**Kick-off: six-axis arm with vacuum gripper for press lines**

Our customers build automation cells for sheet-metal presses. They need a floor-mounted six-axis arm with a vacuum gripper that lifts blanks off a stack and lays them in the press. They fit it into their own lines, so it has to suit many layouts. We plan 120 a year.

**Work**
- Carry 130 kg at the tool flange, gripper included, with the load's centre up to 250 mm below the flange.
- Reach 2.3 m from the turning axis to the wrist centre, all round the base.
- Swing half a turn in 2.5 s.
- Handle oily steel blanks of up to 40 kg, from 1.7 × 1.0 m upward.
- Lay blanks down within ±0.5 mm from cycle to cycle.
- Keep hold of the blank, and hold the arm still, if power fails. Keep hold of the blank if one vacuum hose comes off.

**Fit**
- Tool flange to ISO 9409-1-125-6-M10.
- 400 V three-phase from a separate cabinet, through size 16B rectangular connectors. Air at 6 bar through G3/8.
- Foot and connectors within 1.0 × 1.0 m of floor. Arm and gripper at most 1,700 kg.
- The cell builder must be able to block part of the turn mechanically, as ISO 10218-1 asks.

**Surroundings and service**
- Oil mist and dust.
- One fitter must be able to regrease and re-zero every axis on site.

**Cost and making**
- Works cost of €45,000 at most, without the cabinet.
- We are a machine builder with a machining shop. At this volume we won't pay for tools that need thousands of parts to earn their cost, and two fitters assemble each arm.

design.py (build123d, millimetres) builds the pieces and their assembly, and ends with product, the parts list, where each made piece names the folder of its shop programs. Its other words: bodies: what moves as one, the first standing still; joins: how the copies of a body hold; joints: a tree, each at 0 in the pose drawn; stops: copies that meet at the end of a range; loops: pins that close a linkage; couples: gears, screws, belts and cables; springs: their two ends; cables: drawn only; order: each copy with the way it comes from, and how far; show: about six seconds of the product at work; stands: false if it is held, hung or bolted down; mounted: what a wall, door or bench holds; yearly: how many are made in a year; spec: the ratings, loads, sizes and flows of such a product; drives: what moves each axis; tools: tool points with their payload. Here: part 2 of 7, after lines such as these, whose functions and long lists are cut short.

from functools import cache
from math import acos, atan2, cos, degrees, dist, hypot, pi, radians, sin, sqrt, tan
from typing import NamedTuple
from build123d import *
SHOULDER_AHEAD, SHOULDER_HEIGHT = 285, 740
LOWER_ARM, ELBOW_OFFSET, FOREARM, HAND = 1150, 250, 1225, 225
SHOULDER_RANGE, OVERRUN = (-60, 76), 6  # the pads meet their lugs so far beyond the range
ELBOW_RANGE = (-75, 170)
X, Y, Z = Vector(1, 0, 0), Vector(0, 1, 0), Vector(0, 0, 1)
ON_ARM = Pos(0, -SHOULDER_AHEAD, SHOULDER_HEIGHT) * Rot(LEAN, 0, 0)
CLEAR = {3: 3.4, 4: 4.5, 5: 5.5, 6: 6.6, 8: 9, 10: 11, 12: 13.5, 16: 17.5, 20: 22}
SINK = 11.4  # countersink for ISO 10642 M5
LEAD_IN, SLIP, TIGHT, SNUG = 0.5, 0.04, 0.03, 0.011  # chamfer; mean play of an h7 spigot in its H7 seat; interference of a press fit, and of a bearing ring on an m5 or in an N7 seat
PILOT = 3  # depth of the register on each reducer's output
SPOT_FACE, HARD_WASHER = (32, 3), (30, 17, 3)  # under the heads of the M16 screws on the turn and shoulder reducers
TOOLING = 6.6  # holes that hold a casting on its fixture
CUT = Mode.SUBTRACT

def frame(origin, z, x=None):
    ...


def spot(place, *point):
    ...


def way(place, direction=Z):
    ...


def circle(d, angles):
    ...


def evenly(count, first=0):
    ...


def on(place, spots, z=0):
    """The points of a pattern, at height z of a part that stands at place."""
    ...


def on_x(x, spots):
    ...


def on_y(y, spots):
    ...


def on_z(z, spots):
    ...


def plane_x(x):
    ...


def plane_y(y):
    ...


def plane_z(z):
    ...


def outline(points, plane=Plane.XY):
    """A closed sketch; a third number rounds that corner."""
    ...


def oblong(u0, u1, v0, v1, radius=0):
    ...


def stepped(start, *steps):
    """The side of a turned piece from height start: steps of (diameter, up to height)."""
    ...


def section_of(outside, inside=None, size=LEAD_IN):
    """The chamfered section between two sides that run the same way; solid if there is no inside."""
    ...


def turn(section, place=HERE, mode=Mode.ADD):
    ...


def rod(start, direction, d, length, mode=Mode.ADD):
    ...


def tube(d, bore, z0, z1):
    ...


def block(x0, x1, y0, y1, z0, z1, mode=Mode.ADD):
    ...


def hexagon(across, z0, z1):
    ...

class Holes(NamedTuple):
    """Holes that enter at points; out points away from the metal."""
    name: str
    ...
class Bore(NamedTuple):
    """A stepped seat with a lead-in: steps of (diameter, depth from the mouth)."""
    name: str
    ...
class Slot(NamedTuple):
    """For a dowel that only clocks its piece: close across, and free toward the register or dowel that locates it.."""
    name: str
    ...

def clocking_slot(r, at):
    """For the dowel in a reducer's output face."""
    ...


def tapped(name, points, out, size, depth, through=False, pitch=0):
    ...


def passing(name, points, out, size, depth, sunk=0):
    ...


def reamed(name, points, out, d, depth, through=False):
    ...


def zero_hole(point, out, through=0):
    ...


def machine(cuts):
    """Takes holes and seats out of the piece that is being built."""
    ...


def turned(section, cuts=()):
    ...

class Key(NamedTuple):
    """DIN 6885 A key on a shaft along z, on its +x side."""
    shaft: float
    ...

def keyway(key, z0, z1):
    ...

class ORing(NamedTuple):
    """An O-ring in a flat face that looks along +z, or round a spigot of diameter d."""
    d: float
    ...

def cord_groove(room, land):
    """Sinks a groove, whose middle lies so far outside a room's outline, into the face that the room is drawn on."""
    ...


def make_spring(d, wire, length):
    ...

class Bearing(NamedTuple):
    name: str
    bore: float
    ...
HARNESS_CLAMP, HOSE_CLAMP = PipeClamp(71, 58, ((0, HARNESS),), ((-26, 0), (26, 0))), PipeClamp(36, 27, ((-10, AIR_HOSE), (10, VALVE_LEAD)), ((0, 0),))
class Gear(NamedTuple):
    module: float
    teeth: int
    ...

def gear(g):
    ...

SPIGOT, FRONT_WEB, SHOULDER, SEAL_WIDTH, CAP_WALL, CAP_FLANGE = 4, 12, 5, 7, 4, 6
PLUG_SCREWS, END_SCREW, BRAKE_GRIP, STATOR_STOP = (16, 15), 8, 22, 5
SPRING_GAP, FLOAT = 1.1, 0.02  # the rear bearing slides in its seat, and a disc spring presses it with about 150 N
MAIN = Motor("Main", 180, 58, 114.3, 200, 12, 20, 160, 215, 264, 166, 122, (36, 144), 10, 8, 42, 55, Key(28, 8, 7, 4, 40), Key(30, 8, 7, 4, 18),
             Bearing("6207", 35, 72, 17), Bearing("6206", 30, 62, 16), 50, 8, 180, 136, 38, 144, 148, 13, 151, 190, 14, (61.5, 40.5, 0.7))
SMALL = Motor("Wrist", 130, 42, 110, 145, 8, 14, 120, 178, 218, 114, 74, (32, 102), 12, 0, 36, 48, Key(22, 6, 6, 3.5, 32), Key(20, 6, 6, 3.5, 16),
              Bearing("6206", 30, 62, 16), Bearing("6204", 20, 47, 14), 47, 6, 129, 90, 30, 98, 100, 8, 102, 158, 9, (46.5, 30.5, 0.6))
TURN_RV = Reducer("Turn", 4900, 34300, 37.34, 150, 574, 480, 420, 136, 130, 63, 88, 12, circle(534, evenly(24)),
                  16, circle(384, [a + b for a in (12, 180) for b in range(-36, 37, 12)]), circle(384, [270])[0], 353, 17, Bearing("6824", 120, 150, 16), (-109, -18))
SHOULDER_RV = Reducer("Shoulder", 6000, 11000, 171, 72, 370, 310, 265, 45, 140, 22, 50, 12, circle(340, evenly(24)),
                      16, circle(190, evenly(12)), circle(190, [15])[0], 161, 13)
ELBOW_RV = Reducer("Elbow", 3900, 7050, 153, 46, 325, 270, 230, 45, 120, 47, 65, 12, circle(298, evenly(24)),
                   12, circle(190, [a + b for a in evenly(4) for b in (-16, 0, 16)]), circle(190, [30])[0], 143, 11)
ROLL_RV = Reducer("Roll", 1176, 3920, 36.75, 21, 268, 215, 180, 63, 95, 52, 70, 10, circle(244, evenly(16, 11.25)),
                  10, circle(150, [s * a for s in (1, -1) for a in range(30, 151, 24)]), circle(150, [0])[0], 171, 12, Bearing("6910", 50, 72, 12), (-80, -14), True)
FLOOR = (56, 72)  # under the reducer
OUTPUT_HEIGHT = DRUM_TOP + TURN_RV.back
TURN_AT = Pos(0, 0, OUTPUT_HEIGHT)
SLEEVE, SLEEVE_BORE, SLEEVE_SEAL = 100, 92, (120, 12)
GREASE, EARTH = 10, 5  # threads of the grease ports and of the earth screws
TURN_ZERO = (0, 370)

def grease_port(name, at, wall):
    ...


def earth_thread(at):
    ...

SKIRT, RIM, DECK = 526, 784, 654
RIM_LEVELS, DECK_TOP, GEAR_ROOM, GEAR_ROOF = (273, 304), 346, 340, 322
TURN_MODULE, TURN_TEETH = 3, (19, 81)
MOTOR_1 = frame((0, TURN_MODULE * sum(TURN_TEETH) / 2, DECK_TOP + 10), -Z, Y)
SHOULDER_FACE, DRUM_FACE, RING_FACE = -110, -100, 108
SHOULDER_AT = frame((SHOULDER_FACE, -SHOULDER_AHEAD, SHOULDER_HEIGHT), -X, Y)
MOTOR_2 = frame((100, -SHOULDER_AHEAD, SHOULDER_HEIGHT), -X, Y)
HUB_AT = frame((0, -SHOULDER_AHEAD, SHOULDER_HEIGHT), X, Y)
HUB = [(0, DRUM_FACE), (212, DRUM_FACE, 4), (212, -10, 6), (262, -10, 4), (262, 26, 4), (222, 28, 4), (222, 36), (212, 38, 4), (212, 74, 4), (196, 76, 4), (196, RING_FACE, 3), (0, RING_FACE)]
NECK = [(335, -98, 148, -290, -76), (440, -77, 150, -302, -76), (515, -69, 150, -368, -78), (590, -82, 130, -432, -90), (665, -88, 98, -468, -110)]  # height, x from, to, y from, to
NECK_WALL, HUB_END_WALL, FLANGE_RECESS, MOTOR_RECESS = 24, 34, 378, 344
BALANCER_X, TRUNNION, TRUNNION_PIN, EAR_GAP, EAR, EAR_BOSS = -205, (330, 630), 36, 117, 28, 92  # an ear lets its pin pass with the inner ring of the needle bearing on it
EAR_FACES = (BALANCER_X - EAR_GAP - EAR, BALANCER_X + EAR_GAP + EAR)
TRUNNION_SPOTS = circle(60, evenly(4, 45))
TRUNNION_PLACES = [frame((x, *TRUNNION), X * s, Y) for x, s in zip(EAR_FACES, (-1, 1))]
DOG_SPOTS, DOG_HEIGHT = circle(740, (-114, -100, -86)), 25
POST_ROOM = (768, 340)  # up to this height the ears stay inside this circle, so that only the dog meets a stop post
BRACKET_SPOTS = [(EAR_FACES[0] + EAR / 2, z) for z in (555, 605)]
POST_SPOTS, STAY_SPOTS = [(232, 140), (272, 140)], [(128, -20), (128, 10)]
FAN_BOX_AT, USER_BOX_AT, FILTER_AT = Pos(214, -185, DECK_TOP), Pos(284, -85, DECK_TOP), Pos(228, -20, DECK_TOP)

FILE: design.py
FAN_BOX, USER_BOX, FILTER = (108, 60, 90, 38), (54, 60, 84, 14), (58, 50, 152, 16)  # width, depth, height, screws to each side
BOX_FEET, FILTER_GLAND, SHOULDER_ZERO, ZERO_BOSS = 26, 14, 280, (-8, 32)
DECK_BOXES = [(FAN_BOX_AT, FAN_BOX), (USER_BOX_AT, USER_BOX), (FILTER_AT, FILTER)]
BOX_GRIP, TURRET_EARTH = 30, frame((165, 215, DECK_TOP), Z, -Y)
LUG_X, PAD_THICK, ARM_LUG = (-62, 48), 24, (-46, 40, 236, 362, -14)  # turret lugs: x from, width; arm lug: y from, to; height from, to; inner end
SHOULDER_NIPPLE, SHOULDER_RELIEF = spot(MOTOR_2, 15, -138, 0), spot(MOTOR_2, 58, -131, 0)
DECK_NIPPLE = Vector(-130, 60, DECK_TOP)
CONDUIT_Y, CONDUIT_Z = -29, 388
DECK_CLAMP_AT = frame((-108, CONDUIT_Y, CONDUIT_Z - HARNESS_CLAMP.height / 2), Z, Y)  # the harness's twist ends here, at the conduit's mouth


def box_spots(box):
    return [(-box[3], 0), (box[3], 0)]


TURRET_CUTS = [
    Bore("turn register", [spot(TURN_AT, 0, 0, -PILOT)], -Z, [(TURN_RV.output, PILOT)]),
    Bore("sleeve seat", [Vector(0, 0, GEAR_ROOF)], -Z, [(SLEEVE, DECK_TOP - GEAR_ROOF)]),
    Bore("turn spot faces", on_z(DECK_TOP, TURN_RV.spots), Z, [SPOT_FACE], 0),
    passing("turn screw holes", on(TURN_AT, TURN_RV.spots), -Z, TURN_RV.size, DECK_TOP - OUTPUT_HEIGHT),
    clocking_slot(TURN_RV, TURN_AT),
    Bore("turn motor seat", [MOTOR_1.position], Z, [(MAIN.pilot, MOTOR_1.position.Z - GEAR_ROOF)]),
    tapped("turn motor threads", on(MOTOR_1, MAIN.mounts), Z, MAIN.screw, 23),
    Bore("shoulder reducer seat", [spot(SHOULDER_AT, 0, 0, -SHOULDER_RV.back)], -X, [(SHOULDER_RV.body, 24)], 1),
    tapped("shoulder reducer threads", on(SHOULDER_AT, SHOULDER_RV.case_spots, -SHOULDER_RV.back), -X, SHOULDER_RV.case_size, 25),
    Bore("shoulder motor seat", [MOTOR_2.position], X, [(MAIN.pilot, HUB_END_WALL)]),
    tapped("shoulder motor threads", on(MOTOR_2, MAIN.mounts), X, MAIN.screw, 23),
    tapped("shoulder grease ports", [SHOULDER_NIPPLE, SHOULDER_RELIEF], X, GREASE, HUB_END_WALL, True),
    tapped("turn grease inlet", [DECK_NIPPLE], Z, GREASE, DECK_TOP - GEAR_ROOF, True),
    *[Bore("trunnion seat", [at.position], way(at), [(TRUNNION_PIN, EAR)]) for at in TRUNNION_PLACES],
    *[tapped("trunnion threads", on(at, TRUNNION_SPOTS), way(at), 8, 14) for at in TRUNNION_PLACES],
    passing("dog holes", on_z(RIM_LEVELS[0], DOG_SPOTS), -Z, 12, RIM_LEVELS[1] - RIM_LEVELS[0]),
    Holes("tooling holes", on_z(RIM_LEVELS[1], circle(736, (-150, -20, 10, 40, 70, 200))), Z, TOOLING, RIM_LEVELS[1] - RIM_LEVELS[0], True),
    Holes("ear tooling holes", on_x(EAR_FACES[0] + 3, [(y, z) for y in (50, 150, 250) for z in (545, 650)]), -X, TOOLING, EAR - 3, True),
    tapped("bracket threads", on_y(0, BRACKET_SPOTS), -Y, 8, 16),
    tapped("post threads", on_z(DECK_TOP, POST_SPOTS), Z, 8, 17), tapped("harness clamp threads", on(DECK_CLAMP_AT, HARNESS_CLAMP.spots), Z, 6, 15),
    earth_thread(TURRET_EARTH),
    zero_hole((*TURN_ZERO, RIM_LEVELS[1]), Z, RIM_LEVELS[1] - RIM_LEVELS[0]), zero_hole((sum(ZERO_BOSS), -SHOULDER_AHEAD, SHOULDER_HEIGHT + SHOULDER_ZERO), X, ZERO_BOSS[1]),
    tapped("box threads", on_z(DECK_TOP, STAY_SPOTS) + [p for at, box in DECK_BOXES for p in on(at, box_spots(box))], Z, 6, 13),
]


def gear_room():
    with BuildPart() as part:
        turn([(0, OUTPUT_HEIGHT - 10), (GEAR_ROOM / 2, OUTPUT_HEIGHT - 10), (GEAR_ROOM / 2 - 3, GEAR_ROOF, 10), (0, GEAR_ROOF)])
        rod((0, MOTOR_1.position.Y, OUTPUT_HEIGHT + 50), Z, 120, GEAR_ROOF - OUTPUT_HEIGHT - 50)
    return part.part


def turret_hollow():
    """The ring under the deck, the inside of the neck, and the room of the shoulder reducer."""
    foot, seat, end = OUTPUT_HEIGHT - 10, SHOULDER_FACE + SHOULDER_RV.back, MOTOR_2.position.X - HUB_END_WALL
    with BuildPart() as part:
        loft([outline(oblong(x0 + NECK_WALL, x1 - NECK_WALL, y0 + NECK_WALL, y1 - NECK_WALL, 10), plane_z(z)) for z, x0, x1, y0, y1 in NECK])
        block(-200, 200, -500, 0, 0, DECK_TOP, CUT)
        rod(spot(HUB_AT, 0, 0, -200), X, 400, 400, CUT)
        extrude(outline(oblong(-30, 105, DECK_TOP + 20, 490, 20), plane_y(-60)), 60)
        turn([(220, foot), (246, foot), (246, 295, 6), (304, 295, 10), (304, GEAR_ROOF, 10), (220, GEAR_ROOF, 10)])
        turn([(0, DRUM_FACE), (FLANGE_RECESS / 2, DRUM_FACE), (FLANGE_RECESS / 2, seat, 2), (151, seat), (151, -42), (158, -36), (158, -22, 4), (176, -18, 12), (176, end, 12), (0, end)], HUB_AT)
    return part.part


def striking_face(lean, across, reach):
    """The line that a stop pad's face lies on when the lower arm leans so far."""
    arm = Pos(0, -SHOULDER_AHEAD, SHOULDER_HEIGHT) * Rot(lean, 0, 0)
    return [tuple(spot(arm, 0, across, along))[1:] for along in (170, reach)]


@cache
def turret_casting():
    low, high = RIM_LEVELS
    outer, inner = EAR_FACES
    ty, tz = TRUNNION
    with BuildPart() as cradle:  # two ears for the balancer, and the web between them
        extrude(outline([(-312, high - 4), (-312, 442, 20), (outer + 3, 508, 20), (outer + 3, 760), (outer + EAR, 760), (outer + EAR, 515, 20), (-285, 448, 20), (-285, high - 4)], plane_y(0)), -400)
        extrude(outline([(0, high - 4), (0, 675, 12), (ty + 50, tz + 62, 50), (ty + 56, tz - 40, 50), (325, 500, 100), (300, high - 4)], plane_x(-400)), 200, mode=Mode.INTERSECT)
        extrude(outline([(272, high - 4), (272, tz + 56, 50), (ty + 56, tz + 56, 50), (ty + 56, tz - 60, 60), (365, high - 4)], plane_x(inner - EAR)), EAR - 3)
        extrude(outline([(-300, high - 4), (-300, 445), (-335, 512), (-335, 560), (-215, 480, 40), (-170, 480, 40), (inner - 10, 560), (inner - 10, high - 4)], plane_y(298)), 24)
        for at in TRUNNION_PLACES:
            rod(at.position, -way(at), EAR_BOSS, EAR)
        turn([(POST_ROOM[0] / 2, low), (RIM, low), (RIM, POST_ROOM[1] + RIM - POST_ROOM[0] / 2), (POST_ROOM[0] / 2, POST_ROOM[1])], mode=CUT)
    with BuildPart() as part:
        turn([(0, OUTPUT_HEIGHT - PILOT), (SKIRT / 2 - 1, OUTPUT_HEIGHT - PILOT, 3), (SKIRT / 2 + 1, low, 8), (RIM / 2, low), (RIM / 2 - 1, high, 4),
              (DECK / 2 + 1, high, 5), (DECK / 2, DECK_TOP, 6), (0, DECK_TOP)])
        loft([outline(oblong(x0, x1, y0, y1, 10), plane_z(z)) for z, x0, x1, y0, y1 in NECK])
        turn(HUB, HUB_AT)
        extrude(outline(oblong(-SHOULDER_AHEAD - 22, -SHOULDER_AHEAD + 22, SHOULDER_HEIGHT + 240, SHOULDER_HEIGHT + 302, 4), plane_x(ZERO_BOSS[0])), ZERO_BOSS[1])  # boss for the mastering pin
        extrude(outline([*striking_face(SHOULDER_RANGE[1] + OVERRUN, ARM_LUG[0] - PAD_THICK, 295), (-610, 664, 4), (-595, 584, 4), (-400, 584)], plane_x(LUG_X[0])), LUG_X[1])  # forward stop lug
        extrude(outline([*striking_face(SHOULDER_RANGE[0] - OVERRUN, ARM_LUG[1] + PAD_THICK, 290), (10, 745, 4), (-110, 660)], plane_x(LUG_X[0])), LUG_X[1])  # rearward stop lug
        extrude(outline(oblong(-92, 92, MOTOR_1.position.Y - 92, MOTOR_1.position.Y + 92, 18), plane_z(DECK_TOP - 1)), 11)
        extrude(outline(oblong(-38, 38, -17, 17, 6), Plane(DECK_CLAMP_AT)), DECK_TOP - 1 - DECK_CLAMP_AT.position.Z)
        add(cradle.part)
        add(gear_room(), mode=CUT)
        add(turret_hollow(), mode=CUT)
        turn([(0, 0), (MOTOR_RECESS / 2, 0, 3), (MOTOR_RECESS / 2, 60), (0, 60)], frame(MOTOR_2.position, X), CUT)
    return part.part


def make_turret():
    with BuildPart() as part:
        add(turret_casting())
        machine(TURRET_CUTS)
    return part.part


SLEEVE_FOOT, SLEEVE_RING = FLOOR[0] + 2, ORing(SLEEVE + 3 * TIGHT, GEAR_ROOF + 8, True)
SLEEVE_SECTION = section_of([*stepped(SLEEVE_FOOT, (SLEEVE, GEAR_ROOF - 4), (SLEEVE + 6, GEAR_ROOF)), (SLEEVE_RING.d / 2, GEAR_ROOF), *SLEEVE_RING.side, (SLEEVE_RING.d / 2, DECK_TOP)],
                            stepped(SLEEVE_FOOT, (SLEEVE_BORE, DECK_TOP)))
SLEEVE_ENDS = [frame((0, 0, SLEEVE_FOOT), -Z), frame((0, 0, DECK_TOP), Z)]


def make_cable_sleeve():
    with BuildPart() as part:
        turn(SLEEVE_SECTION)
    return part.part


SUN_TOP, SUN_PILOT, SUN_SPOTS = 86, 120, circle(140, evenly(6))
CENTRE_GEAR = Gear(TURN_MODULE, TURN_TEETH[1], (0, 24), (0, 24), 0, ((SUN_PILOT, 24),),
                   cuts=(passing("screw holes", on_z(24, SUN_SPOTS), Z, 8, 24, 9), Holes("tooling holes", on_z(24, circle(200, evenly(3, 30))), Z, TOOLING, 24, True)))
TURN_PINION = Gear(TURN_MODULE, TURN_TEETH[0], (38, 66), (SHOULDER, 66), 44, ((MAIN.key.shaft + 0.02, 66),), MAIN.key)
CENTRE_GEAR_AT = TURN_AT * Pos(0, 0, SUN_TOP)


def make_centre_gear():
    return gear(CENTRE_GEAR)


def make_turn_pinion():
    return gear(TURN_PINION)


def make_turn_input():
    r = TURN_RV
    with BuildPart() as part:
        turn(section_of(stepped(r.planets[0], (r.sun, r.planets[1]), *r.journals(), (r.collar, SUN_TOP - 18), (160, SUN_TOP), (SUN_PILOT - SLIP, SUN_TOP + 5)), stepped(r.planets[0], (108, SUN_TOP + 5))))
        machine([Holes("gear threads", on_z(SUN_TOP, SUN_SPOTS), Z, 8, 18, True)])
    return part.part


SLEEVE_LENGTH = MAIN.reach - SHOULDER + 1
INPUT_LENGTH = {"Shoulder": 110, "Elbow": 141}


def make_input_gear(r):
    """The long input gear of a main reducer, along its motor's axis: keyed on the shaft and drawn home by a screw."""
    end = SHOULDER + INPUT_LENGTH[r.name]
    face = (MOTOR_2.position.X - SHOULDER_FACE, 1) if r is SHOULDER_RV else (ELBOW_MOTOR_FACE - ELBOW_FACE, -1)
    sun = sorted(face[0] + face[1] * z for z in r.planets)
    with BuildPart() as part:
        turn(section_of(stepped(SHOULDER, (r.hollow - 0.2, end)), stepped(SHOULDER, (MAIN.key.shaft + 0.02, SHOULDER + SLEEVE_LENGTH), (CLEAR[END_SCREW], end))))
        tube(r.sun, r.hollow - 2, *sun)
        keyway(MAIN.key, SHOULDER, SHOULDER + SLEEVE_LENGTH)
    return part.part


DOG_ARC, DOG_RADII, DOG_NOSE, DOG_REACH = (-119, -48), (332, 386), -96, 408
DOG_CUTS = [tapped("threads", on_z(0, DOG_SPOTS), -Z, 12, DOG_HEIGHT, True)]


def dog_blank():
    """The dog on the deck's rim. It meets the post that a cell bolts on the base to cut the range down; the whole turn is limited by the controller."""
    inner, outer = DOG_RADII
    with BuildPart() as part:
        with BuildSketch():
            with BuildLine():
                rims = [CenterArc((0, 0), r, DOG_ARC[0], DOG_ARC[1] - DOG_ARC[0]) for r in DOG_RADII]
                for end in (0, 1):
                    Line(rims[0] @ end, rims[1] @ end)
            make_face()
            with PolarLocations(outer, 1, DOG_NOSE):
                Rectangle(2 * (DOG_REACH - outer), 44)
            fillet(vertices(), 6)
        extrude(amount=DOG_HEIGHT)
    return part.part


def make_stop_dog():
    with BuildPart() as part:
        add(dog_blank())
        machine(DOG_CUTS)
    return part.part


@cache
def make_grease_nipple():
    with BuildPart() as part:
        turn([(0, -8), *stepped(-8, (GREASE, 2), (9, 18)), (5.5, 20), (5.5, 24), (3, 27), (0, 27)])
        hexagon(14, 0, 12)
    return part.part


def make_relief_valve():
    with BuildPart() as part:
        turn(section_of(stepped(-8, (GREASE, 0), (20, 10), (26, 36)), size=1))
        hexagon(22, 0, 9)
    return part.part


@cache
def make_deck_box(box, feet=BOX_FEET, gland=0):
    """A sealed box on its feet."""
    width, depth, height, _ = box
    with BuildPart() as part:
        extrude(outline(oblong(-width / 2, width / 2, -depth / 2, depth / 2, 8), plane_z(feet)), height - feet)
        for u, v in box_spots(box):
            rod((u, v, 0), Z, 20, BOX_GRIP)
        rod((0, 0, height - 1), Z, 15, gland + 1)
        machine([passing("screw holes", on_z(height, box_spots(box)), Z, 6, height, height - BOX_GRIP)])
    return part.part


# ---------------------------------------------------------------- lower arm
PARTING, ARM_BACK, ARM_WALL, HEAD_D, HEAD_FACES, HEAD_LUG = -150, -306, 17, 336, (-273, -190), 45
ARM_ROWS = [(-95, -250, -172, -122, 150, 76), (0, -302, -216, -118, 183, 104), (90, ARM_BACK, -250, -118, 181, 120), (170, ARM_BACK, -248, -118, 178, 128),
            (270, ARM_BACK, -246, -118, 173, 127), (460, ARM_BACK, -259, -124, 160, 126), (600, -300, -286, -137, 150, 136), (800, -290, -280, -142, 139, 129),
            (900, -282, -273, -144, 135, 126)]  # height; x of the outer face, of its chamfer, of the inner face; half depth, and that of the outer face
ARM_THROAT = [(975, -274, -191, 130), (1060, -271, -192, 128)]
ARM_WINDOWS = (300, 560, 820)  # core prints
SHOULDER_ON_ARM = frame((SHOULDER_FACE, 0, 0), -X, Y)
ELBOW_FACE, ELBOW_MOTOR_FACE, ELBOW_SINK = -125, -95, 13
ELBOW_ON_ARM = frame((ELBOW_FACE, 0, LOWER_ARM), X, Y)
HUB_FLOOR, HUB_POCKET, HUB_RELIEF = -152, 240, (150, -112)
HUB_SKIN, CAP_SPOT = HUB_FLOOR - SPOT_FACE[1], 96  # the floor is cast proud, and faced under each washer and under the cap
PAD_PLACES = [frame((-58, y, 300), out, X) for y, out in ((ARM_LUG[0], -Y), (ARM_LUG[1], Y))]
PAD_SPOTS, PAD_PLATE, PAD_THREAD = [(0, -30), (0, 30)], 6, 12  # two screws pass the rear pad and the lug, and draw the front pad on by the steel plate in its back
CLEVIS, CLEVIS_GAP, CLEVIS_LUG, CLEVIS_PIN = (232, -41), 46, 29, 25  # the gap stays as cast; the rod's eye floats in it, and the rod's end swings into it when the arm leans back
CLEVIS_GRIP, CLEVIS_SPOT = 100, 40  # the pin's shoulder; the spot faces under its head and its nut
CLEVIS_FACES = [BALANCER_X + s * (CLEVIS_GAP / 2 + CLEVIS_LUG) for s in (-1, 1)]
HEAD_LUG_PLAN, ELBOW_ZERO = oblong(-14, 80, LOWER_ARM + 100, LOWER_ARM + 198, 12), 180  # for the mastering pin, with the forearm straight up
CAP_BORE, HUB_CAP, CAP_SPOTS = 60, 8, circle(76, evenly(4, 45))
CAP_PLACES = [frame((HUB_FLOOR, 0, 0), -X, Y), frame((HEAD_FACES[0], 0, LOWER_ARM), -X, Y)]
CLIP_PLACES = [frame((ARM_BACK, -40, 390), -X, Y), frame((HEAD_FACES[0] - 4, -40, 1005), -X, Y)]
CLIP_SPOTS, HUB_TOOLING = [(0, -20), (0, 20)], circle(124, evenly(4, 45))
ELBOW_INLET, ARM_EARTH = frame((-238, HEAD_D / 2 - 1, LOWER_ARM), Y), frame((ARM_BACK, -70, 325), -X, -Z)
ARM_CUTS = [
    Bore("shoulder register", [spot(SHOULDER_ON_ARM, 0, 0, -PILOT)], X, [(SHOULDER_RV.output, PILOT)]),
    Bore("hub cap face", [Vector(HUB_SKIN, 0, 0)], -X, [(CAP_SPOT, SPOT_FACE[1])], 0),
    Bore("hub bore", [CAP_PLACES[0].position], -X, [(CAP_BORE, HUB_RELIEF[1] - HUB_FLOOR)]),
    Bore("shoulder spot faces", on(SHOULDER_ON_ARM, SHOULDER_RV.spots, SHOULDER_FACE - HUB_SKIN), -X, [SPOT_FACE], 0),
    passing("shoulder screw holes", on(SHOULDER_ON_ARM, SHOULDER_RV.spots), X, SHOULDER_RV.size, SHOULDER_FACE - HUB_SKIN),
    clocking_slot(SHOULDER_RV, SHOULDER_ON_ARM),
    Bore("elbow reducer seat", [Vector(HEAD_FACES[1], 0, LOWER_ARM)], X, [(ELBOW_RV.body, 24)], 1),
    Bore("head bore", [CAP_PLACES[1].position], -X, [(CAP_BORE, 22)]),
    tapped("elbow reducer threads", on(ELBOW_ON_ARM, ELBOW_RV.case_spots, -ELBOW_RV.back), X, ELBOW_RV.case_size, 25),
    tapped("cap threads", [p for at in CAP_PLACES for p in on(at, CAP_SPOTS)], -X, 6, 12),
    tapped("lower clip threads", on(CLIP_PLACES[0], CLIP_SPOTS), -X, 8, ARM_WALL + 1, True),
    tapped("upper clip threads", on(CLIP_PLACES[1], CLIP_SPOTS), -X, 8, 14),
    passing("pad screw holes", on(PAD_PLACES[1], PAD_SPOTS), Y, 8, ARM_LUG[1] - ARM_LUG[0]),
    reamed("clevis holes", [Vector(CLEVIS_FACES[0], *CLEVIS)], -X, CLEVIS_PIN, CLEVIS_FACES[1] - CLEVIS_FACES[0], True),
    *[Bore(f"{side} spot face", [Vector(x, *CLEVIS)], out, [(CLEVIS_SPOT, abs(x - BALANCER_X) - (CLEVIS_GRIP - 0.2) / 2)], 0) for side, x, out in zip(("outer", "inner"), CLEVIS_FACES, (-X, X))],
    zero_hole((ARM_LUG[4], 0, SHOULDER_ZERO), X), zero_hole((HEAD_FACES[0], 0, LOWER_ARM + ELBOW_ZERO), -X, HEAD_LUG),
    *grease_port("elbow grease inlet", ELBOW_INLET, 31), earth_thread(ARM_EARTH),
    tapped("plug threads", on_x(HUB_SKIN, HUB_TOOLING), -X, 8, 14),  # the tooling holes open into the grease room, so they are plugged
    Holes("hub tooling holes", on_x(HUB_RELIEF[1], HUB_TOOLING), X, 6.8, HUB_RELIEF[1] - HUB_SKIN, True),
    Holes("wall tooling holes", on_x(-141, [(y, ARM_WINDOWS[2]) for y in (-10, 50)]), X, TOOLING, ARM_WALL + 4, True),
    Holes("lug tooling holes", on_x(HEAD_FACES[0], [(y, LOWER_ARM + 182) for y in (30, 62)]), -X, TOOLING, HEAD_LUG, True),
]


def arm_section(z, outer, chamfer, inner, half, flat, wall=0):
    draft = tan(radians(1.5))
    side = [(inner - wall, half - wall - 9), (inner - wall - 4, half - wall - 1), (min(PARTING, inner - wall - 5), half - wall),
            (chamfer + wall / 2, half - wall + draft * (chamfer - PARTING)), (outer + wall, flat - wall / 2 - 4)]
    return outline(side + [(x, -y) for x, y in side[::-1]], plane_z(z))


def throat_section(z, outer, inner, half, wall=0):
    outer, inner, half = outer + wall, inner - wall, half - wall
    side = [(inner, half - 9), (inner - 4, half - 1), (inner - 5, half), (outer + 8, half - 2), (outer, half - 10)]
    return outline(side + [(x, -y) for x, y in side[::-1]], plane_z(z))


def arm_hollow(print_length=0):
    """One core from hub to head, with a ring round the hub, a finger into the stop lug, and three prints."""
    sleeve = HUB_POCKET / 2 + 21
    with BuildPart() as part:
        loft([arm_section(*row, ARM_WALL) for row in ARM_ROWS[1:]] + [throat_section(*row, ARM_WALL) for row in ARM_THROAT], ruled=True)
        for z, d in ((0, 2 * sleeve), (LOWER_ARM, 332)):
            rod((0, 0, z), -X, d, 400, CUT)
        turn([(sleeve, -136), (169, -136, 4), (169, -160, 8), (sleeve, -190)], frame((0, 0, 0), X))
        extrude(outline(oblong(PARTING, ARM_LUG[4] - 24, ARM_LUG[2] + 24, ARM_LUG[3] - 24, 10), plane_y(ARM_LUG[1] - 30)), ARM_LUG[1] - ARM_LUG[0] - 60)
        for z in ARM_WINDOWS:
            turn([(0, 0), (50, 0), (50 - (70 + print_length) / 30, 70 + print_length), (0, 70 + print_length)], frame((-245, 20, z), -X))
    return part.part


@cache
def arm_casting():
    y0, y1, z0, z1, end = ARM_LUG
    py, pz = CLEVIS
    with BuildPart() as part:
        loft([arm_section(*row) for row in ARM_ROWS] + [throat_section(*row) for row in ARM_THROAT], ruled=True)
        turn([(0, SHOULDER_FACE + PILOT), (150, SHOULDER_FACE + PILOT), (151, -117, 3), (185, -117, 4), (187, PARTING), (186, -166, 10), (105, -254), (0, -254)], frame((0, 0, 0), X))
        turn([(0, HEAD_FACES[0]), (HEAD_D / 2 - 2, HEAD_FACES[0], 6), (HEAD_D / 2, HEAD_FACES[1]), (0, HEAD_FACES[1])], frame((0, 0, LOWER_ARM), X))
        extrude(outline(HEAD_LUG_PLAN, plane_x(HEAD_FACES[0])), HEAD_LUG)
        extrude(outline(oblong(-36, 24, -44, 44, 6), Plane(CLIP_PLACES[1])), -12)  # pad for the upper clip
        extrude(outline([(-126, z0 - 6), (end, z0, 4), (end, z1 - 24, 10), (end - 20, z1, 20), (-126, z1 + 6)], plane_y(y1)), y1 - y0)
        for x in (BALANCER_X - CLEVIS_GAP / 2 - CLEVIS_LUG, BALANCER_X + CLEVIS_GAP / 2):
            extrude(outline([(110, pz - 52), (py + 44, pz - 42, 38), (py + 44, pz + 44, 38), (110, pz + 148)], plane_x(x)), CLEVIS_LUG)
        add(arm_hollow(), mode=CUT)
        rod((HUB_RELIEF[1], 0, 0), X, HUB_RELIEF[0], 10, CUT)
        turn([(0, HUB_SKIN), (HUB_POCKET / 2, HUB_SKIN, 3), (HUB_POCKET / 2 + 5, -320), (0, -320)], frame((0, 0, 0), X), CUT)
        turn([(0, HEAD_FACES[1]), (131, HEAD_FACES[1]), (131, -208), (138, -214), (138, HEAD_FACES[0] + 22, 4), (0, HEAD_FACES[0] + 22)], frame((0, 0, LOWER_ARM), X), CUT)
    return part.part


def make_lower_arm():
    with BuildPart() as part:
        add(arm_casting())
        machine(ARM_CUTS)
    return part.part


CAP_SPIGOT, HUB_RING = 12, ORing(CAP_BORE - 0.1, -7, True)
HUB_CAP_SECTION = section_of([(HUB_RING.d / 2, -CAP_SPIGOT), *HUB_RING.side, (HUB_RING.d / 2, 0), *stepped(0, (92, HUB_CAP))])
HUB_CAP_CUTS = [passing("screw holes", on_z(HUB_CAP, CAP_SPOTS), Z, 6, HUB_CAP), tapped("grease outlet", [Vector(0, 0, HUB_CAP)], Z, GREASE, HUB_CAP + CAP_SPIGOT, True)]


@cache
def make_hub_cap():
    with BuildPart() as part:
        turn(HUB_CAP_SECTION)
        machine(HUB_CAP_CUTS)
    return part.part


def stop_pad(holes):
    with BuildPart() as part:
        extrude(outline([(-38, -54), (40, -54), (40, 32), (12, 54), (-38, 32)]), PAD_THICK, taper=5)
        machine([holes])
    return part.part


def make_stop_pad():
    return stop_pad(Holes("threads", on_z(0, PAD_SPOTS), -Z, 8, PAD_THREAD))


def make_rear_stop_pad():
    return stop_pad(passing("screw holes", on_z(PAD_THICK, PAD_SPOTS), Z, 8, PAD_THICK, PAD_THICK - PAD_PLATE))


# ---------------------------------------------------------------- spring balancer, along z from its trunnion toward the arm
CAN, CAN_BORE, CAN_ENDS, ROD_D, ROD_LENGTH, EYE_NECK, TUBE_PLAY = 180, 170, (-646, 262), 40, 920, 60, 1.6
SPRING_SEAT, PISTON, BALANCER_WIRE, BALANCER_SPRING_D, BALANCER_COILS, BALANCER_FREE = 250, 15, 24, 164, 20, 845
PIN_NOW = spot(ON_ARM, BALANCER_X, *CLEVIS)
CAN_AT = frame((BALANCER_X, *TRUNNION), PIN_NOW - Vector(BALANCER_X, *TRUNNION), X)
EYE_Z = (PIN_NOW - CAN_AT.position).length
ROD_AT = CAN_AT * Pos(0, 0, EYE_Z - EYE_NECK - ROD_LENGTH)
BALANCER_FITTED = round(SPRING_SEAT - (EYE_Z - EYE_NECK - ROD_LENGTH + PISTON), 1)
BALANCER_TRAVEL = (46, 180)  # in and out from where it stands: 1.2 kN with the arm upright, 15 kN and 3500 N m at its full lean
ROD_BUSH, EYE_D, EYE_WIDTH = (48, ROD_D + 0.08, 36), 80, 26
TRUNNION_BEARING, EYE_BEARING = Bearing("NA 4906-RS", 30, 47, 18), Bearing("BS2-2205-2RS", CLEVIS_PIN, 52, 23)  # needles rated 25 kN carry 7.3; spherical rollers rated 49 kN carry 14.6
TRUNNION_SEATS = (TRUNNION_BEARING.bore + 0.02, TRUNNION_BEARING.d - 0.02)  # n6 and P7, since the load rocks on both rings
EYE_NIPPLE = Rot(45, 0, 0) * frame((0, 0, -EYE_D / 2), -Z)
RING_FLAT, RING_D, RING_WIDTH = 112, 236, 64
LID_SPOTS = [(Vector(u, v, CAN_ENDS[0] + 8), Vector(u, v, 0).normalized()) for u, v in circle(CAN, evenly(4, 45))]
CAN_CUTS = [passing("lid screw hole", [p], out, 6, 6) for p, out in LID_SPOTS]
CAN_HEAD_SECTION = section_of([*stepped(SPRING_SEAT, (CAN_BORE - TUBE_PLAY, CAN_ENDS[1]), (CAN - 2, CAN_ENDS[1] + 12)), (40, CAN_ENDS[1] + 18), (36, 290)],
                              stepped(SPRING_SEAT, (ROD_BUSH[0], SPRING_SEAT + ROD_BUSH[2]), (ROD_D + 2, 290)))
CAN_LID_SECTION = section_of(stepped(CAN_ENDS[0] - 5, (CAN, CAN_ENDS[0]), (CAN_BORE - TUBE_PLAY, CAN_ENDS[0] + 15)), stepped(CAN_ENDS[0] - 5, (0, CAN_ENDS[0] + 3), (130, CAN_ENDS[0] + 15)))
CAN_LID_CUTS = [Holes("vent", [Vector(0, 0, CAN_ENDS[0] - 5)], -Z, 6, 8, True), *[tapped("thread", [p - out * (CAN - CAN_BORE + TUBE_PLAY) / 2], out, 6, 11) for p, out in LID_SPOTS]]
RING_SECTION = section_of(stepped(-RING_WIDTH / 2, (RING_D, RING_WIDTH / 2)), stepped(-RING_WIDTH / 2, (CAN + 0.4, RING_WIDTH / 2)), 1)

RING_CUTS = [Bore("bearing seat", [X * RING_FLAT * s], X * s, [(TRUNNION_SEATS[1], TRUNNION_BEARING.width), (TRUNNION_BEARING.d - 7, TRUNNION_BEARING.width + 1)]) for s in (1, -1)]
GUIDE_STRIP, STRIP_GROOVE = (CAN_BORE - 0.6, CAN_BORE - 3.6, 14.8), (-6, 9)
PISTON_SECTION = section_of(stepped(-12, (CAN_BORE - TUBE_PLAY, STRIP_GROOVE[0]), (GUIDE_STRIP[1], STRIP_GROOVE[1]), (CAN_BORE - TUBE_PLAY, PISTON), (BALANCER_SPRING_D - 2 * BALANCER_WIRE - 4, PISTON + 14)),
                            stepped(-12, (CLEAR[20], 0), (ROD_D + 0.1, PISTON + 14)))
ROD_CUTS = [tapped("piston thread", [Vector(0, 0, 0)], -Z, 20, 37), tapped("eye thread", [Vector(0, 0, ROD_LENGTH)], Z, 24, 44)]
PIN_SHOULDER, PIN_HEAD = EAR + EAR_GAP - RING_FLAT, 10
PIN_REACH = PIN_SHOULDER + TRUNNION_BEARING.width + 0.5
TRUNNION_SECTION = section_of(stepped(-PIN_REACH, (TRUNNION_SEATS[0], -PIN_SHOULDER), (TRUNNION_PIN - 0.02, 0), (80, PIN_HEAD)))
TRUNNION_CUTS = [passing("screw holes", on_z(PIN_HEAD, TRUNNION_SPOTS), Z, 8, PIN_HEAD), *grease_port("grease inlet", Pos(0, 0, PIN_HEAD), PIN_HEAD + PIN_REACH)]


def make_balancer_can():
    return turned(oblong(CAN_BORE / 2, CAN / 2, *CAN_ENDS), CAN_CUTS)


def make_balancer_head():
    return turned(CAN_HEAD_SECTION)


def make_balancer_lid():
    return turned(CAN_LID_SECTION, CAN_LID_CUTS)


def make_trunnion_ring():
    with BuildPart() as part:
        turn(RING_SECTION)
        block(-RING_FLAT, RING_FLAT, -RING_D, RING_D, -RING_WIDTH, RING_WIDTH, Mode.INTERSECT)
        machine(RING_CUTS)
    return part.part


def make_balancer_piston():
    return turned(PISTON_SECTION)


def make_balancer_rod():
    return turned(oblong(0, ROD_D / 2, 0, ROD_LENGTH), ROD_CUTS)


@cache
def make_trunnion_pin():
    return turned(TRUNNION_SECTION, TRUNNION_CUTS)


def make_balancer_spring():
    return make_spring(BALANCER_SPRING_D, BALANCER_WIRE, BALANCER_FITTED)


def make_rod_eye():
    with BuildPart() as part:
        rod((-EYE_WIDTH / 2, 0, 0), X, EYE_D, EYE_WIDTH)
        turn([(0, -28), (12, -28), (18, -46), *stepped(-48, (36, -EYE_NECK), (24, -EYE_NECK - 38)), (0, -EYE_NECK - 38)])
        rod((-EYE_WIDTH, 0, 0), X, EYE_BEARING.d, 2 * EYE_WIDTH, CUT)
        machine([Holes("grease inlet", [EYE_NIPPLE.position], way(EYE_NIPPLE), GREASE, EYE_D / 2 - 20, True)])
    return part.part


def make_clevis_screw():
    """ISO 7379 shoulder screw."""
    with BuildPart() as part:
        turn([(0, -CLEVIS_GRIP - 27), *stepped(-CLEVIS_GRIP - 27, (20, -CLEVIS_GRIP), (CLEVIS_PIN - 0.02, 0), (36, 16)), (0, 16)])
        extrude(outline(circle(14, evenly(6)), plane_z(6)), 10, mode=CUT)
    return part.part


# ---------------------------------------------------------------- elbow housing and the wrist's drives
BOX_X, BOX_Z, BOX_FACES, COVER_THICK = (-125, 150), (100, 382), (-350, -235), 25
ROLL_AT = frame((0, BOX_FACES[0] - ROLL_RV.back, ELBOW_OFFSET), -Y, X)
ELBOW_AT = frame((ELBOW_FACE, 0, 0), X, Y)
MOTOR_3 = frame((ELBOW_MOTOR_FACE, 0, 0), -X, -Z)
WRIST_MODULE, SLOW_TEETH, EVEN_TEETH, MOTOR_ANGLE = 2, (27, 71), (24, 25, 24), 47  # the twist drive has an idler, so that its gears stay small
COVER_FACE = BOX_FACES[1] + COVER_THICK
MOTOR_SPOTS = circle(WRIST_MODULE * sum(SLOW_TEETH), (180 - MOTOR_ANGLE, MOTOR_ANGLE, -MOTOR_ANGLE))
MOTOR_4, MOTOR_5, MOTOR_6 = (frame((x, COVER_FACE, ELBOW_OFFSET + z), -Y, side) for (x, z), side in zip(MOTOR_SPOTS, (Z, X, X)))
DRIVE_AXIS = frame((0, COVER_FACE, ELBOW_OFFSET), -Y, X)  # heights along it are those along the wrist motors
ROOM_RADIUS, ROOM_DEPTH = 100, 84
COVER_SPOTS = [(0, 369), (128, 250), (-112, 250), (-4, 120), (-72, 152), (-112, 190)]
COVER_RELIEF = (-28, 134, 4)  # up to this x and z, where no cutter passes the neck, the cover's face is cast so much lower
COVER_PINS = [(-108, 146), (137, 300)]
COVER_DOWELS = on_y(BOX_FACES[1], COVER_PINS)
ELBOW_NIPPLE, ROOM_OUTLET = Vector(-40, -290, BOX_Z[1]), frame((BOX_X[1], -290, ELBOW_OFFSET), X)
TIE_MOUNT_AT, TIE_SPOTS, TIE_FOOT = frame((BOX_X[1], -337, 304), X, Z), [(-13, 0), (13, 0)], 4  # for a dress pack that a cell adds
LOBE, COVER_LAND = 38, 3.5
BLOCK_FACES, BLOCK_PAD = (-185, ELBOW_FACE - PILOT), oblong(-346, -244, 110, 368, 10)  # the elbow's stop block stands on a pad that is level with the register's face
BLOCK_SPOTS, BLOCK_PINS = [(y, z) for y in (-310, -278) for z in (162, 350)], [(-294, 200), (-294, 300)]
BLOCK_DOWELS = on_x(BLOCK_FACES[1], BLOCK_PINS)
ELBOW_RECESS, NECK_FACES, CHIN_X, CHIN_Z, CHIN_REAR = 246, (ELBOW_FACE - PILOT, ELBOW_MOTOR_FACE + 2), (-114, 144), (-88, 92), -150
COLLAR, COLLAR_TOP, COLLAR_BACK, COLLAR_END = (256, 304), 40, -62, -10  # the wall round the motor: bore and outside; x at the chin, and over it
LUG_TOP, ZERO_PLATE, ZERO_PLATE_THICK, ZERO_PLATE_SPOTS = 400, (-46, 86, 90, 150), 5, ROLL_RV.case_spots[2:5]
ELBOW_CUTS = [
    Bore("elbow register", [spot(ELBOW_AT, 0, 0, -PILOT)], -X, [(ELBOW_RV.output, PILOT)]),
    Bore("elbow motor recess", [Vector(NECK_FACES[1], 0, 0)], X, [(ELBOW_RECESS, NECK_FACES[1] - ELBOW_MOTOR_FACE)], 0),
    Bore("elbow motor seat", [MOTOR_3.position], X, [(MAIN.pilot, ELBOW_MOTOR_FACE - ELBOW_FACE)]),
    passing("elbow screw holes", on(ELBOW_AT, ELBOW_RV.spots, ELBOW_MOTOR_FACE - ELBOW_FACE), X, ELBOW_RV.size, ELBOW_MOTOR_FACE - ELBOW_FACE, ELBOW_SINK),
    clocking_slot(ELBOW_RV, ELBOW_AT),
    tapped("elbow motor threads", on(MOTOR_3, MAIN.mounts), X, MAIN.screw, ELBOW_MOTOR_FACE - ELBOW_FACE, True),
    Bore("roll reducer seat", [spot(ROLL_AT, 0, 0, -ROLL_RV.back)], -Y, [(ROLL_RV.body, 28)], 1),
    tapped("roll reducer threads", on(ROLL_AT, ROLL_RV.case_spots, -ROLL_RV.back), -Y, ROLL_RV.case_size, 20),
    tapped("cover threads", on_y(BOX_FACES[1], COVER_SPOTS), Y, 10, 20),
    reamed("cover dowel holes", COVER_DOWELS, Y, 8, 11),
    tapped("grease inlet", [ELBOW_NIPPLE], Z, GREASE, 42, True),
    *grease_port("grease outlet", ROOM_OUTLET, 51), tapped("tie mount threads", on(TIE_MOUNT_AT, TIE_SPOTS), X, 4, 8),
    tapped("stop block threads", on_x(BLOCK_FACES[1], BLOCK_SPOTS), -X, 12, 20), reamed("stop block dowel holes", BLOCK_DOWELS, -X, 12, 13),
    zero_hole((ELBOW_FACE - PILOT, -ELBOW_ZERO, 0), -X), zero_hole((0, BOX_FACES[0] + 10, LUG_TOP), Z),
    Holes("tooling holes", on_x(NECK_FACES[1], circle(sum(COLLAR) / 2, range(-75, 26, 20))), X, TOOLING, NECK_FACES[1] - NECK_FACES[0], True),  # behind the axis, where the rim carries no load
    Holes("upper tooling holes", on_y(BOX_FACES[0] + 20, [(x, 392) for x in (-36, 76)]), Y, TOOLING, 20, True),
]


def drive_room(grown=0):
    """Room for three wheels, their pinions and the idler."""
    with BuildSketch(Plane(DRIVE_AXIS).offset(COVER_THICK)) as sketch:
        Circle(ROOM_RADIUS + grown)
        with Locations(*MOTOR_SPOTS):
            Circle(LOBE + grown)
        fillet(sketch.vertices().filter_by(lambda v: abs(hypot(v.X, v.Y) - ROOM_RADIUS - grown) < 0.01 and abs(v.Y) > 0.01), 10 - grown)
    return sketch.sketch


@cache
def elbow_casting():
    front, rear = BOX_FACES
    (low, high), (outer, inner), rim = CHIN_Z, NECK_FACES, COLLAR[1] / 2
    with BuildPart() as neck:  # a plate on the reducer's face, and a wall round the motor that carries the chin's top and bottom on to it
        with BuildSketch(plane_x(outer)):
            Circle(rim)
            add(outline([(-215, high), (-215, -60), (-190, low), (CHIN_REAR, low), *circle(COLLAR[1], [-125]), (0, 0), *circle(COLLAR[1], [123]), (-190, high)]))
            add(outline(oblong(-rim, rim, COLLAR[0] / 2, rim)), mode=CUT)
        extrude(amount=CHIN_X[1] - outer)
        extrude(outline([(outer, rim), (outer, -190), (CHIN_X[0], -215), (COLLAR_TOP, -215), (COLLAR_TOP, CHIN_REAR), (-52, -92, 120), (inner, COLLAR_END, 60), (inner, rim)]), rim, both=True, mode=Mode.INTERSECT)
        extrude(outline([(COLLAR_TOP, high), (COLLAR_TOP, rim), (COLLAR_BACK - 6, rim), (COLLAR_BACK, high, 16)], plane_y(0)), 215, mode=CUT)
        turn([(0, inner), (COLLAR[0] / 2 - 1, inner, 3), (COLLAR[0] / 2 + 4, COLLAR_TOP), (0, COLLAR_TOP)], frame((0, 0, 0), X), CUT)
    with BuildPart() as chin:
        extrude(outline([(front + 4, 125), (front + 4, 96, 20), (-205, low, 40), (CHIN_REAR, low), (CHIN_REAR, high), (rear - 4, high), (rear - 4, 125)], plane_x(CHIN_X[0])), CHIN_X[1] - CHIN_X[0])
        fillet(chin.faces().sort_by(Axis.X)[-1].edges().filter_by(lambda e: e.center().Z < 90 and e.center().Y < -165), 9)
        add(neck.part)
        with BuildPart(mode=CUT):  # the chin is hollow
            extrude(outline([(-60, -58), (-60, 72), (-305, 72, 8), (-200, -68, 20)], plane_x(inner)), 215)
            extrude(outline(oblong(inner, inner + 215, -66, 72, 14), plane_y(0)), -front, mode=Mode.INTERSECT)
    with BuildPart() as part:
        extrude(outline(oblong(*BOX_X, *BOX_Z, 24), plane_y(rear)), rear - front)
        add(chin.part)
        rod((0, front, ELBOW_OFFSET), Y, ROLL_RV.flange, 30)  # ring for the roll reducer's screws
        block(-ROLL_RV.flange, ELBOW_FACE - PILOT, front, rear, *BOX_Z, CUT)
        extrude(outline(BLOCK_PAD, plane_x(BLOCK_FACES[1])), 20)
        extrude(outline(oblong(*ZERO_PLATE[:2], 360, LUG_TOP, 3), plane_y(front)), -20)  # lug for the mastering gauge
        extrude(outline(oblong(-48, 100, 58, 112, 5), plane_y(front)), -45)  # boss for a stop that a cell may add
        block(BOX_X[0], COVER_RELIEF[0], rear - COVER_RELIEF[2], rear, BOX_Z[0], COVER_RELIEF[1], CUT)
        extrude(drive_room(), ROOM_DEPTH, mode=CUT)
        extrude(outline([(-92, 66), (122, 66), (122, 102, 8), (4, 102, 10), (-24, 132, 20), (-92, 152, 8)], plane_y(rear - 30)), 42, mode=CUT)
        rod((0, front, ELBOW_OFFSET), Y, 184, 40, CUT)
    return part.part


def make_elbow_housing():
    with BuildPart() as part:
        add(elbow_casting())
        machine(ELBOW_CUTS)
    return part.part


def make_tie_mount():
    with BuildPart() as part:
        extrude(outline(oblong(-19, 19, -10, 10, 3)), TIE_FOOT)
        block(-7, 7, -10, 10, 0, 11)
        block(-4.5, 4.5, -10, 10, TIE_FOOT, 8, CUT)
        machine([passing("screw holes", on_z(TIE_FOOT, TIE_SPOTS), Z, 4, TIE_FOOT)])
    return part.part


def zero_plate_sketch():
    """Three of the roll reducer's screws hold it; its notch points at the forearm's mastering hole."""
    inner = ROLL_RV.body / 2 + 2
    with BuildSketch() as sketch:
        add(outline(oblong(*ZERO_PLATE, 3)))
        Circle(inner, mode=CUT)
        Polygon((-4, inner - 2), (4, inner - 2), (0, inner + 5), align=None, mode=CUT)
    return sketch.sketch


def make_zero_plate():
    with BuildPart() as part:
        extrude(zero_plate_sketch(), ZERO_PLATE_THICK)
        machine([passing("screw holes", on_z(ZERO_PLATE_THICK, ZERO_PLATE_SPOTS), Z, ROLL_RV.case_size, ZERO_PLATE_THICK)])
    return part.part


# The block's two buffers meet the lower arm's flanks just beyond the elbow's range; the harness and the gripper's hose cross the arm's plane between them.
BUFFER, BUFFER_X, BUFFER_REACH, ARM_FLANK, STOP_FACE = (40, 24), -165, 275, 136, (250, 305)
BLOCK_RELIEF, BLOCK_SINK = (-135, -238), 13  # it clears the gear cover: from x, and behind y
STOP_SIDES = [(Rot(end + s * OVERRUN, 0, 0), s) for end, s in zip(ELBOW_RANGE, (-1, 1))]
BUFFER_PLACES = [arm * frame((BUFFER_X, s * (ARM_FLANK + BUFFER[1]), -BUFFER_REACH), -Y * s) for arm, s in STOP_SIDES]
FOLDED_FACE, RAISED_FACE = ([tuple(spot(arm, 0, s * (ARM_FLANK + BUFFER[1]), -r))[1:] for r in STOP_FACE] for arm, s in STOP_SIDES)
BLOCK_OUTLINE = [(*FOLDED_FACE[0], 4), (*FOLDED_FACE[1], 4), (FOLDED_FACE[1][0], 368, 12), (-200, 368, 20), (*RAISED_FACE[1], 4), (*RAISED_FACE[0], 4)]
BLOCK_SLANT = on_x((BLOCK_FACES[0] + BLOCK_RELIEF[0]) / 2, (FOLDED_FACE[0], RAISED_FACE[0]))
HARNESS_CLAMP_AT = frame((BLOCK_SLANT[0] + BLOCK_SLANT[1]) / 2, (BLOCK_SLANT[1] - BLOCK_SLANT[0]).cross(X), BLOCK_SLANT[1] - BLOCK_SLANT[0])
BLOCK_CLAMP_AT = frame((BLOCK_FACES[0], -300, 255), -X, Z)
BLOCK_CUTS = [passing("screw holes", on_x(BLOCK_FACES[0], BLOCK_SPOTS), -X, 12, BLOCK_FACES[1] - BLOCK_FACES[0], BLOCK_SINK),
              reamed("dowel hole", BLOCK_DOWELS[1:], X, 12, 13), Slot("dowel slot", BLOCK_DOWELS[0], X, BLOCK_DOWELS[1], 12, 13),
              *[tapped("buffer thread", [at.position], way(at), 10, 20) for at in BUFFER_PLACES],
              tapped("harness clamp threads", on(HARNESS_CLAMP_AT, HARNESS_CLAMP.spots), way(HARNESS_CLAMP_AT), 6, 15),
              tapped("hose clamp thread", on(BLOCK_CLAMP_AT, HOSE_CLAMP.spots), -X, 6, 11)]


def make_elbow_stop_block():
    with BuildPart() as part:
        extrude(outline(BLOCK_OUTLINE, plane_x(BLOCK_FACES[0])), BLOCK_FACES[1] - BLOCK_FACES[0])
        block(BLOCK_RELIEF[0], 0, BLOCK_RELIEF[1], 0, 0, LUG_TOP, CUT)
        machine(BLOCK_CUTS)
    return part.part


@cache
def make_elbow_buffer():
    d, height = BUFFER
    return turned([(0, -16), (5, -16), (5, 0), (d / 2, 0), (d / 2 - 2, height, 2), (0, height)])


ROD_BEARING, COVER_EDGES = Bearing("6001", 12, 28, 8), (-133, 148, 104, 388)
ROD_BEARING_AT, ROD_FLOAT = COVER_THICK - ROD_BEARING.width - 1, 1.5  # the twist rod's floating end: the outer ring slides in the cover, which has so much room behind it
IDLER_SHANK, IDLER_HOLE, IDLER_SCREW = 12, 14, 5  # a screw from behind draws each idler pin's collar down, since warm aluminium lets go of the press fit
IDLER_SPOT = circle(WRIST_MODULE * sum(EVEN_TEETH[1:]), [-MOTOR_ANGLE])
COVER_IDLER_SCREW = DRIVE_AXIS * frame((*IDLER_SPOT[0], SPIGOT + 1), -Z)
ELBOW_BOX_AT, ELBOW_BOX = frame((-52, COVER_FACE, 188), Y, X), (84, 100, 80, 28)
ELBOW_EARTH = frame((-41, COVER_FACE, 120), Y, X)
COVER_CUTS = [
    Bore("motor seats", [m.position for m in (MOTOR_4, MOTOR_5, MOTOR_6)], Y, [(SMALL.pilot, SPIGOT + 1), (2 * LOBE - 8, COVER_THICK)]),
    tapped("motor threads", [p for m in (MOTOR_4, MOTOR_5, MOTOR_6) for p in on(m, SMALL.mounts)], Y, SMALL.screw, 18),
    passing("screw holes", on_y(COVER_FACE, COVER_SPOTS), Y, 10, COVER_THICK, 11),
    tapped("terminal box threads", on(ELBOW_BOX_AT, box_spots(ELBOW_BOX)), Y, 6, 13),
    Bore("bearing seat", [Vector(0, BOX_FACES[1], ELBOW_OFFSET)], -Y, [(ROD_BEARING.d + FLOAT, COVER_THICK - ROD_BEARING_AT + ROD_FLOAT), (ROD_BEARING.d - 6, 17)]),
    reamed("idler hole", on(DRIVE_AXIS, IDLER_SPOT, COVER_THICK), -Y, IDLER_SHANK, IDLER_HOLE),
    Holes("idler screw hole", [COVER_IDLER_SCREW.position], Y, CLEAR[IDLER_SCREW], COVER_THICK - SPIGOT - 1 - IDLER_HOLE, True, countersink=SINK),
    reamed("dowel hole", COVER_DOWELS[1:], -Y, 8, 11), Slot("dowel slot", COVER_DOWELS[0], -Y, COVER_DOWELS[1], 8, 11),
    earth_thread(ELBOW_EARTH),
]


def cover_plan():
    return outline(oblong(*COVER_EDGES, 16), plane_y(COVER_FACE))


def make_gear_cover():
    with BuildPart() as part:
        extrude(cover_plan(), COVER_THICK)
        cord_groove(drive_room, COVER_LAND)
        machine(COVER_CUTS)
    return part.part


TUBE_D, TUBE_BORE, TWIST_ROD = 35, 20, 15
TUBE_NECK, ROD_NECK, TUBE_CONE, ROD_CONE = 33, 14, 4, 2  # the keyed ends are thinner than the lips that they pass, which then ride up a cone of 14 degrees (DIN 3760)
TUBE_BEARING = Bearing("6907", TUBE_D, 55, 10)
TUBE_KEY, MITRE_KEY, WHEEL_KEY, ROD_KEY = Key(TUBE_NECK, 6, 6, 3.5, 20), Key(TUBE_D, 6, 6, 3.5, 16), Key(ROD_NECK, 5, 5, 3, 18), Key(TWIST_ROD, 5, 5, 3, 16)
TWIST_FACE, TWIST_HUB_END, BEND_FACE, ROLL_FACE = (26, 41), 46, (52, 68), (74, 92)
SUN_FLANGE, ROLL_SUN_SPOTS = 96, circle(78, evenly(6))
PINION_BORE = SMALL.key.shaft + 0.02
TWIST_PINION = Gear(WRIST_MODULE, EVEN_TEETH[0], TWIST_FACE, (SHOULDER, SMALL.reach + 1), 36, ((PINION_BORE, SMALL.reach + 1),), SMALL.key)
BEND_PINION = Gear(WRIST_MODULE, SLOW_TEETH[0], BEND_FACE, (SHOULDER, BEND_FACE[1]), 36, ((PINION_BORE, BEND_FACE[1]),), SMALL.key)
ROLL_PINION = Gear(WRIST_MODULE, SLOW_TEETH[0], ROLL_FACE, (SHOULDER, ROLL_FACE[1]), 36, ((PINION_BORE, ROLL_FACE[1]),), SMALL.key)
TWIST_WHEEL = Gear(WRIST_MODULE, EVEN_TEETH[2], TWIST_FACE, (TWIST_FACE[0], TWIST_HUB_END), 42, ((ROD_NECK + 0.02, TWIST_HUB_END),), WHEEL_KEY)
BEND_WHEEL = Gear(WRIST_MODULE, SLOW_TEETH[1], BEND_FACE, (TWIST_HUB_END + 2, ROLL_FACE[0]), 50, ((TUBE_NECK + 0.02, ROLL_FACE[0] - TUBE_CONE), (TUBE_D + 0.1, ROLL_FACE[0])), TUBE_KEY)
ROLL_WHEEL = Gear(WRIST_MODULE, SLOW_TEETH[1], ROLL_FACE, ROLL_FACE, 0,
                  ((TUBE_BEARING.d + FLOAT, ROLL_FACE[0] + TUBE_BEARING.width + 1.5), (TUBE_BEARING.d - 6, ROLL_FACE[1] - 2), (SUN_FLANGE, ROLL_FACE[1])),
                  cuts=(passing("screw holes", on_z(ROLL_FACE[0], ROLL_SUN_SPOTS), -Z, 6, ROLL_FACE[1] - ROLL_FACE[0], 7),))
SUN_FACE = ROLL_FACE[1] - 2 - (COVER_FACE - ROLL_AT.position.Y)


def make_twist_pinion():
    return gear(TWIST_PINION)


def make_bend_pinion():
    return gear(BEND_PINION)


def make_roll_pinion():
    return gear(ROLL_PINION)


def make_twist_wheel():
    return gear(TWIST_WHEEL)


def make_bend_wheel():
    return gear(BEND_WHEEL)


def make_roll_wheel():
    return gear(ROLL_WHEEL)


def make_roll_input():
    r = ROLL_RV
    with BuildPart() as part:
        turn(section_of(stepped(SUN_FACE, (SUN_FLANGE - SLIP, SUN_FACE + 14), (r.collar, r.planets[0]), (r.sun, r.planets[1]), *r.journals()), stepped(SUN_FACE, (TUBE_D + 5, r.journals()[-1][1]))))
        machine([Holes("gear threads", on_z(SUN_FACE, ROLL_SUN_SPOTS), -Z, 6, 14, True)])
    return part.part


# ---------------------------------------------------------------- forearm, along z from the roll reducer's output
WRIST_FLANGE, WRIST_FLANGE_D, WRIST_SPIGOT, WRIST_REGISTER = 210, 184, 80, 5
SPIGOT_END = WRIST_FLANGE + WRIST_REGISTER - 0.5  # short of the register's floor, so that only the flange bears
WRIST_SPOTS = circle(160, [s * a for s in (1, -1) for a in (15, 45, 75, 105, 142, 168)])  # a straight driver passes on both sides of the bend flange
FOREARM_LENGTH = FOREARM + ROLL_AT.position.Y - WRIST_FLANGE
WRIST_PIN, ROLL_FLANGE, ROLL_FLANGE_D, WRIST_RING = circle(160, [90]), 28, 196, ORing(102, FOREARM_LENGTH)
TUBE_SEAL, WEB_HOLE, SEAL_SEAT = 52, 40, SEAL_WIDTH + 1  # a web with a lip seal at each end keeps the grease in the two gear rooms
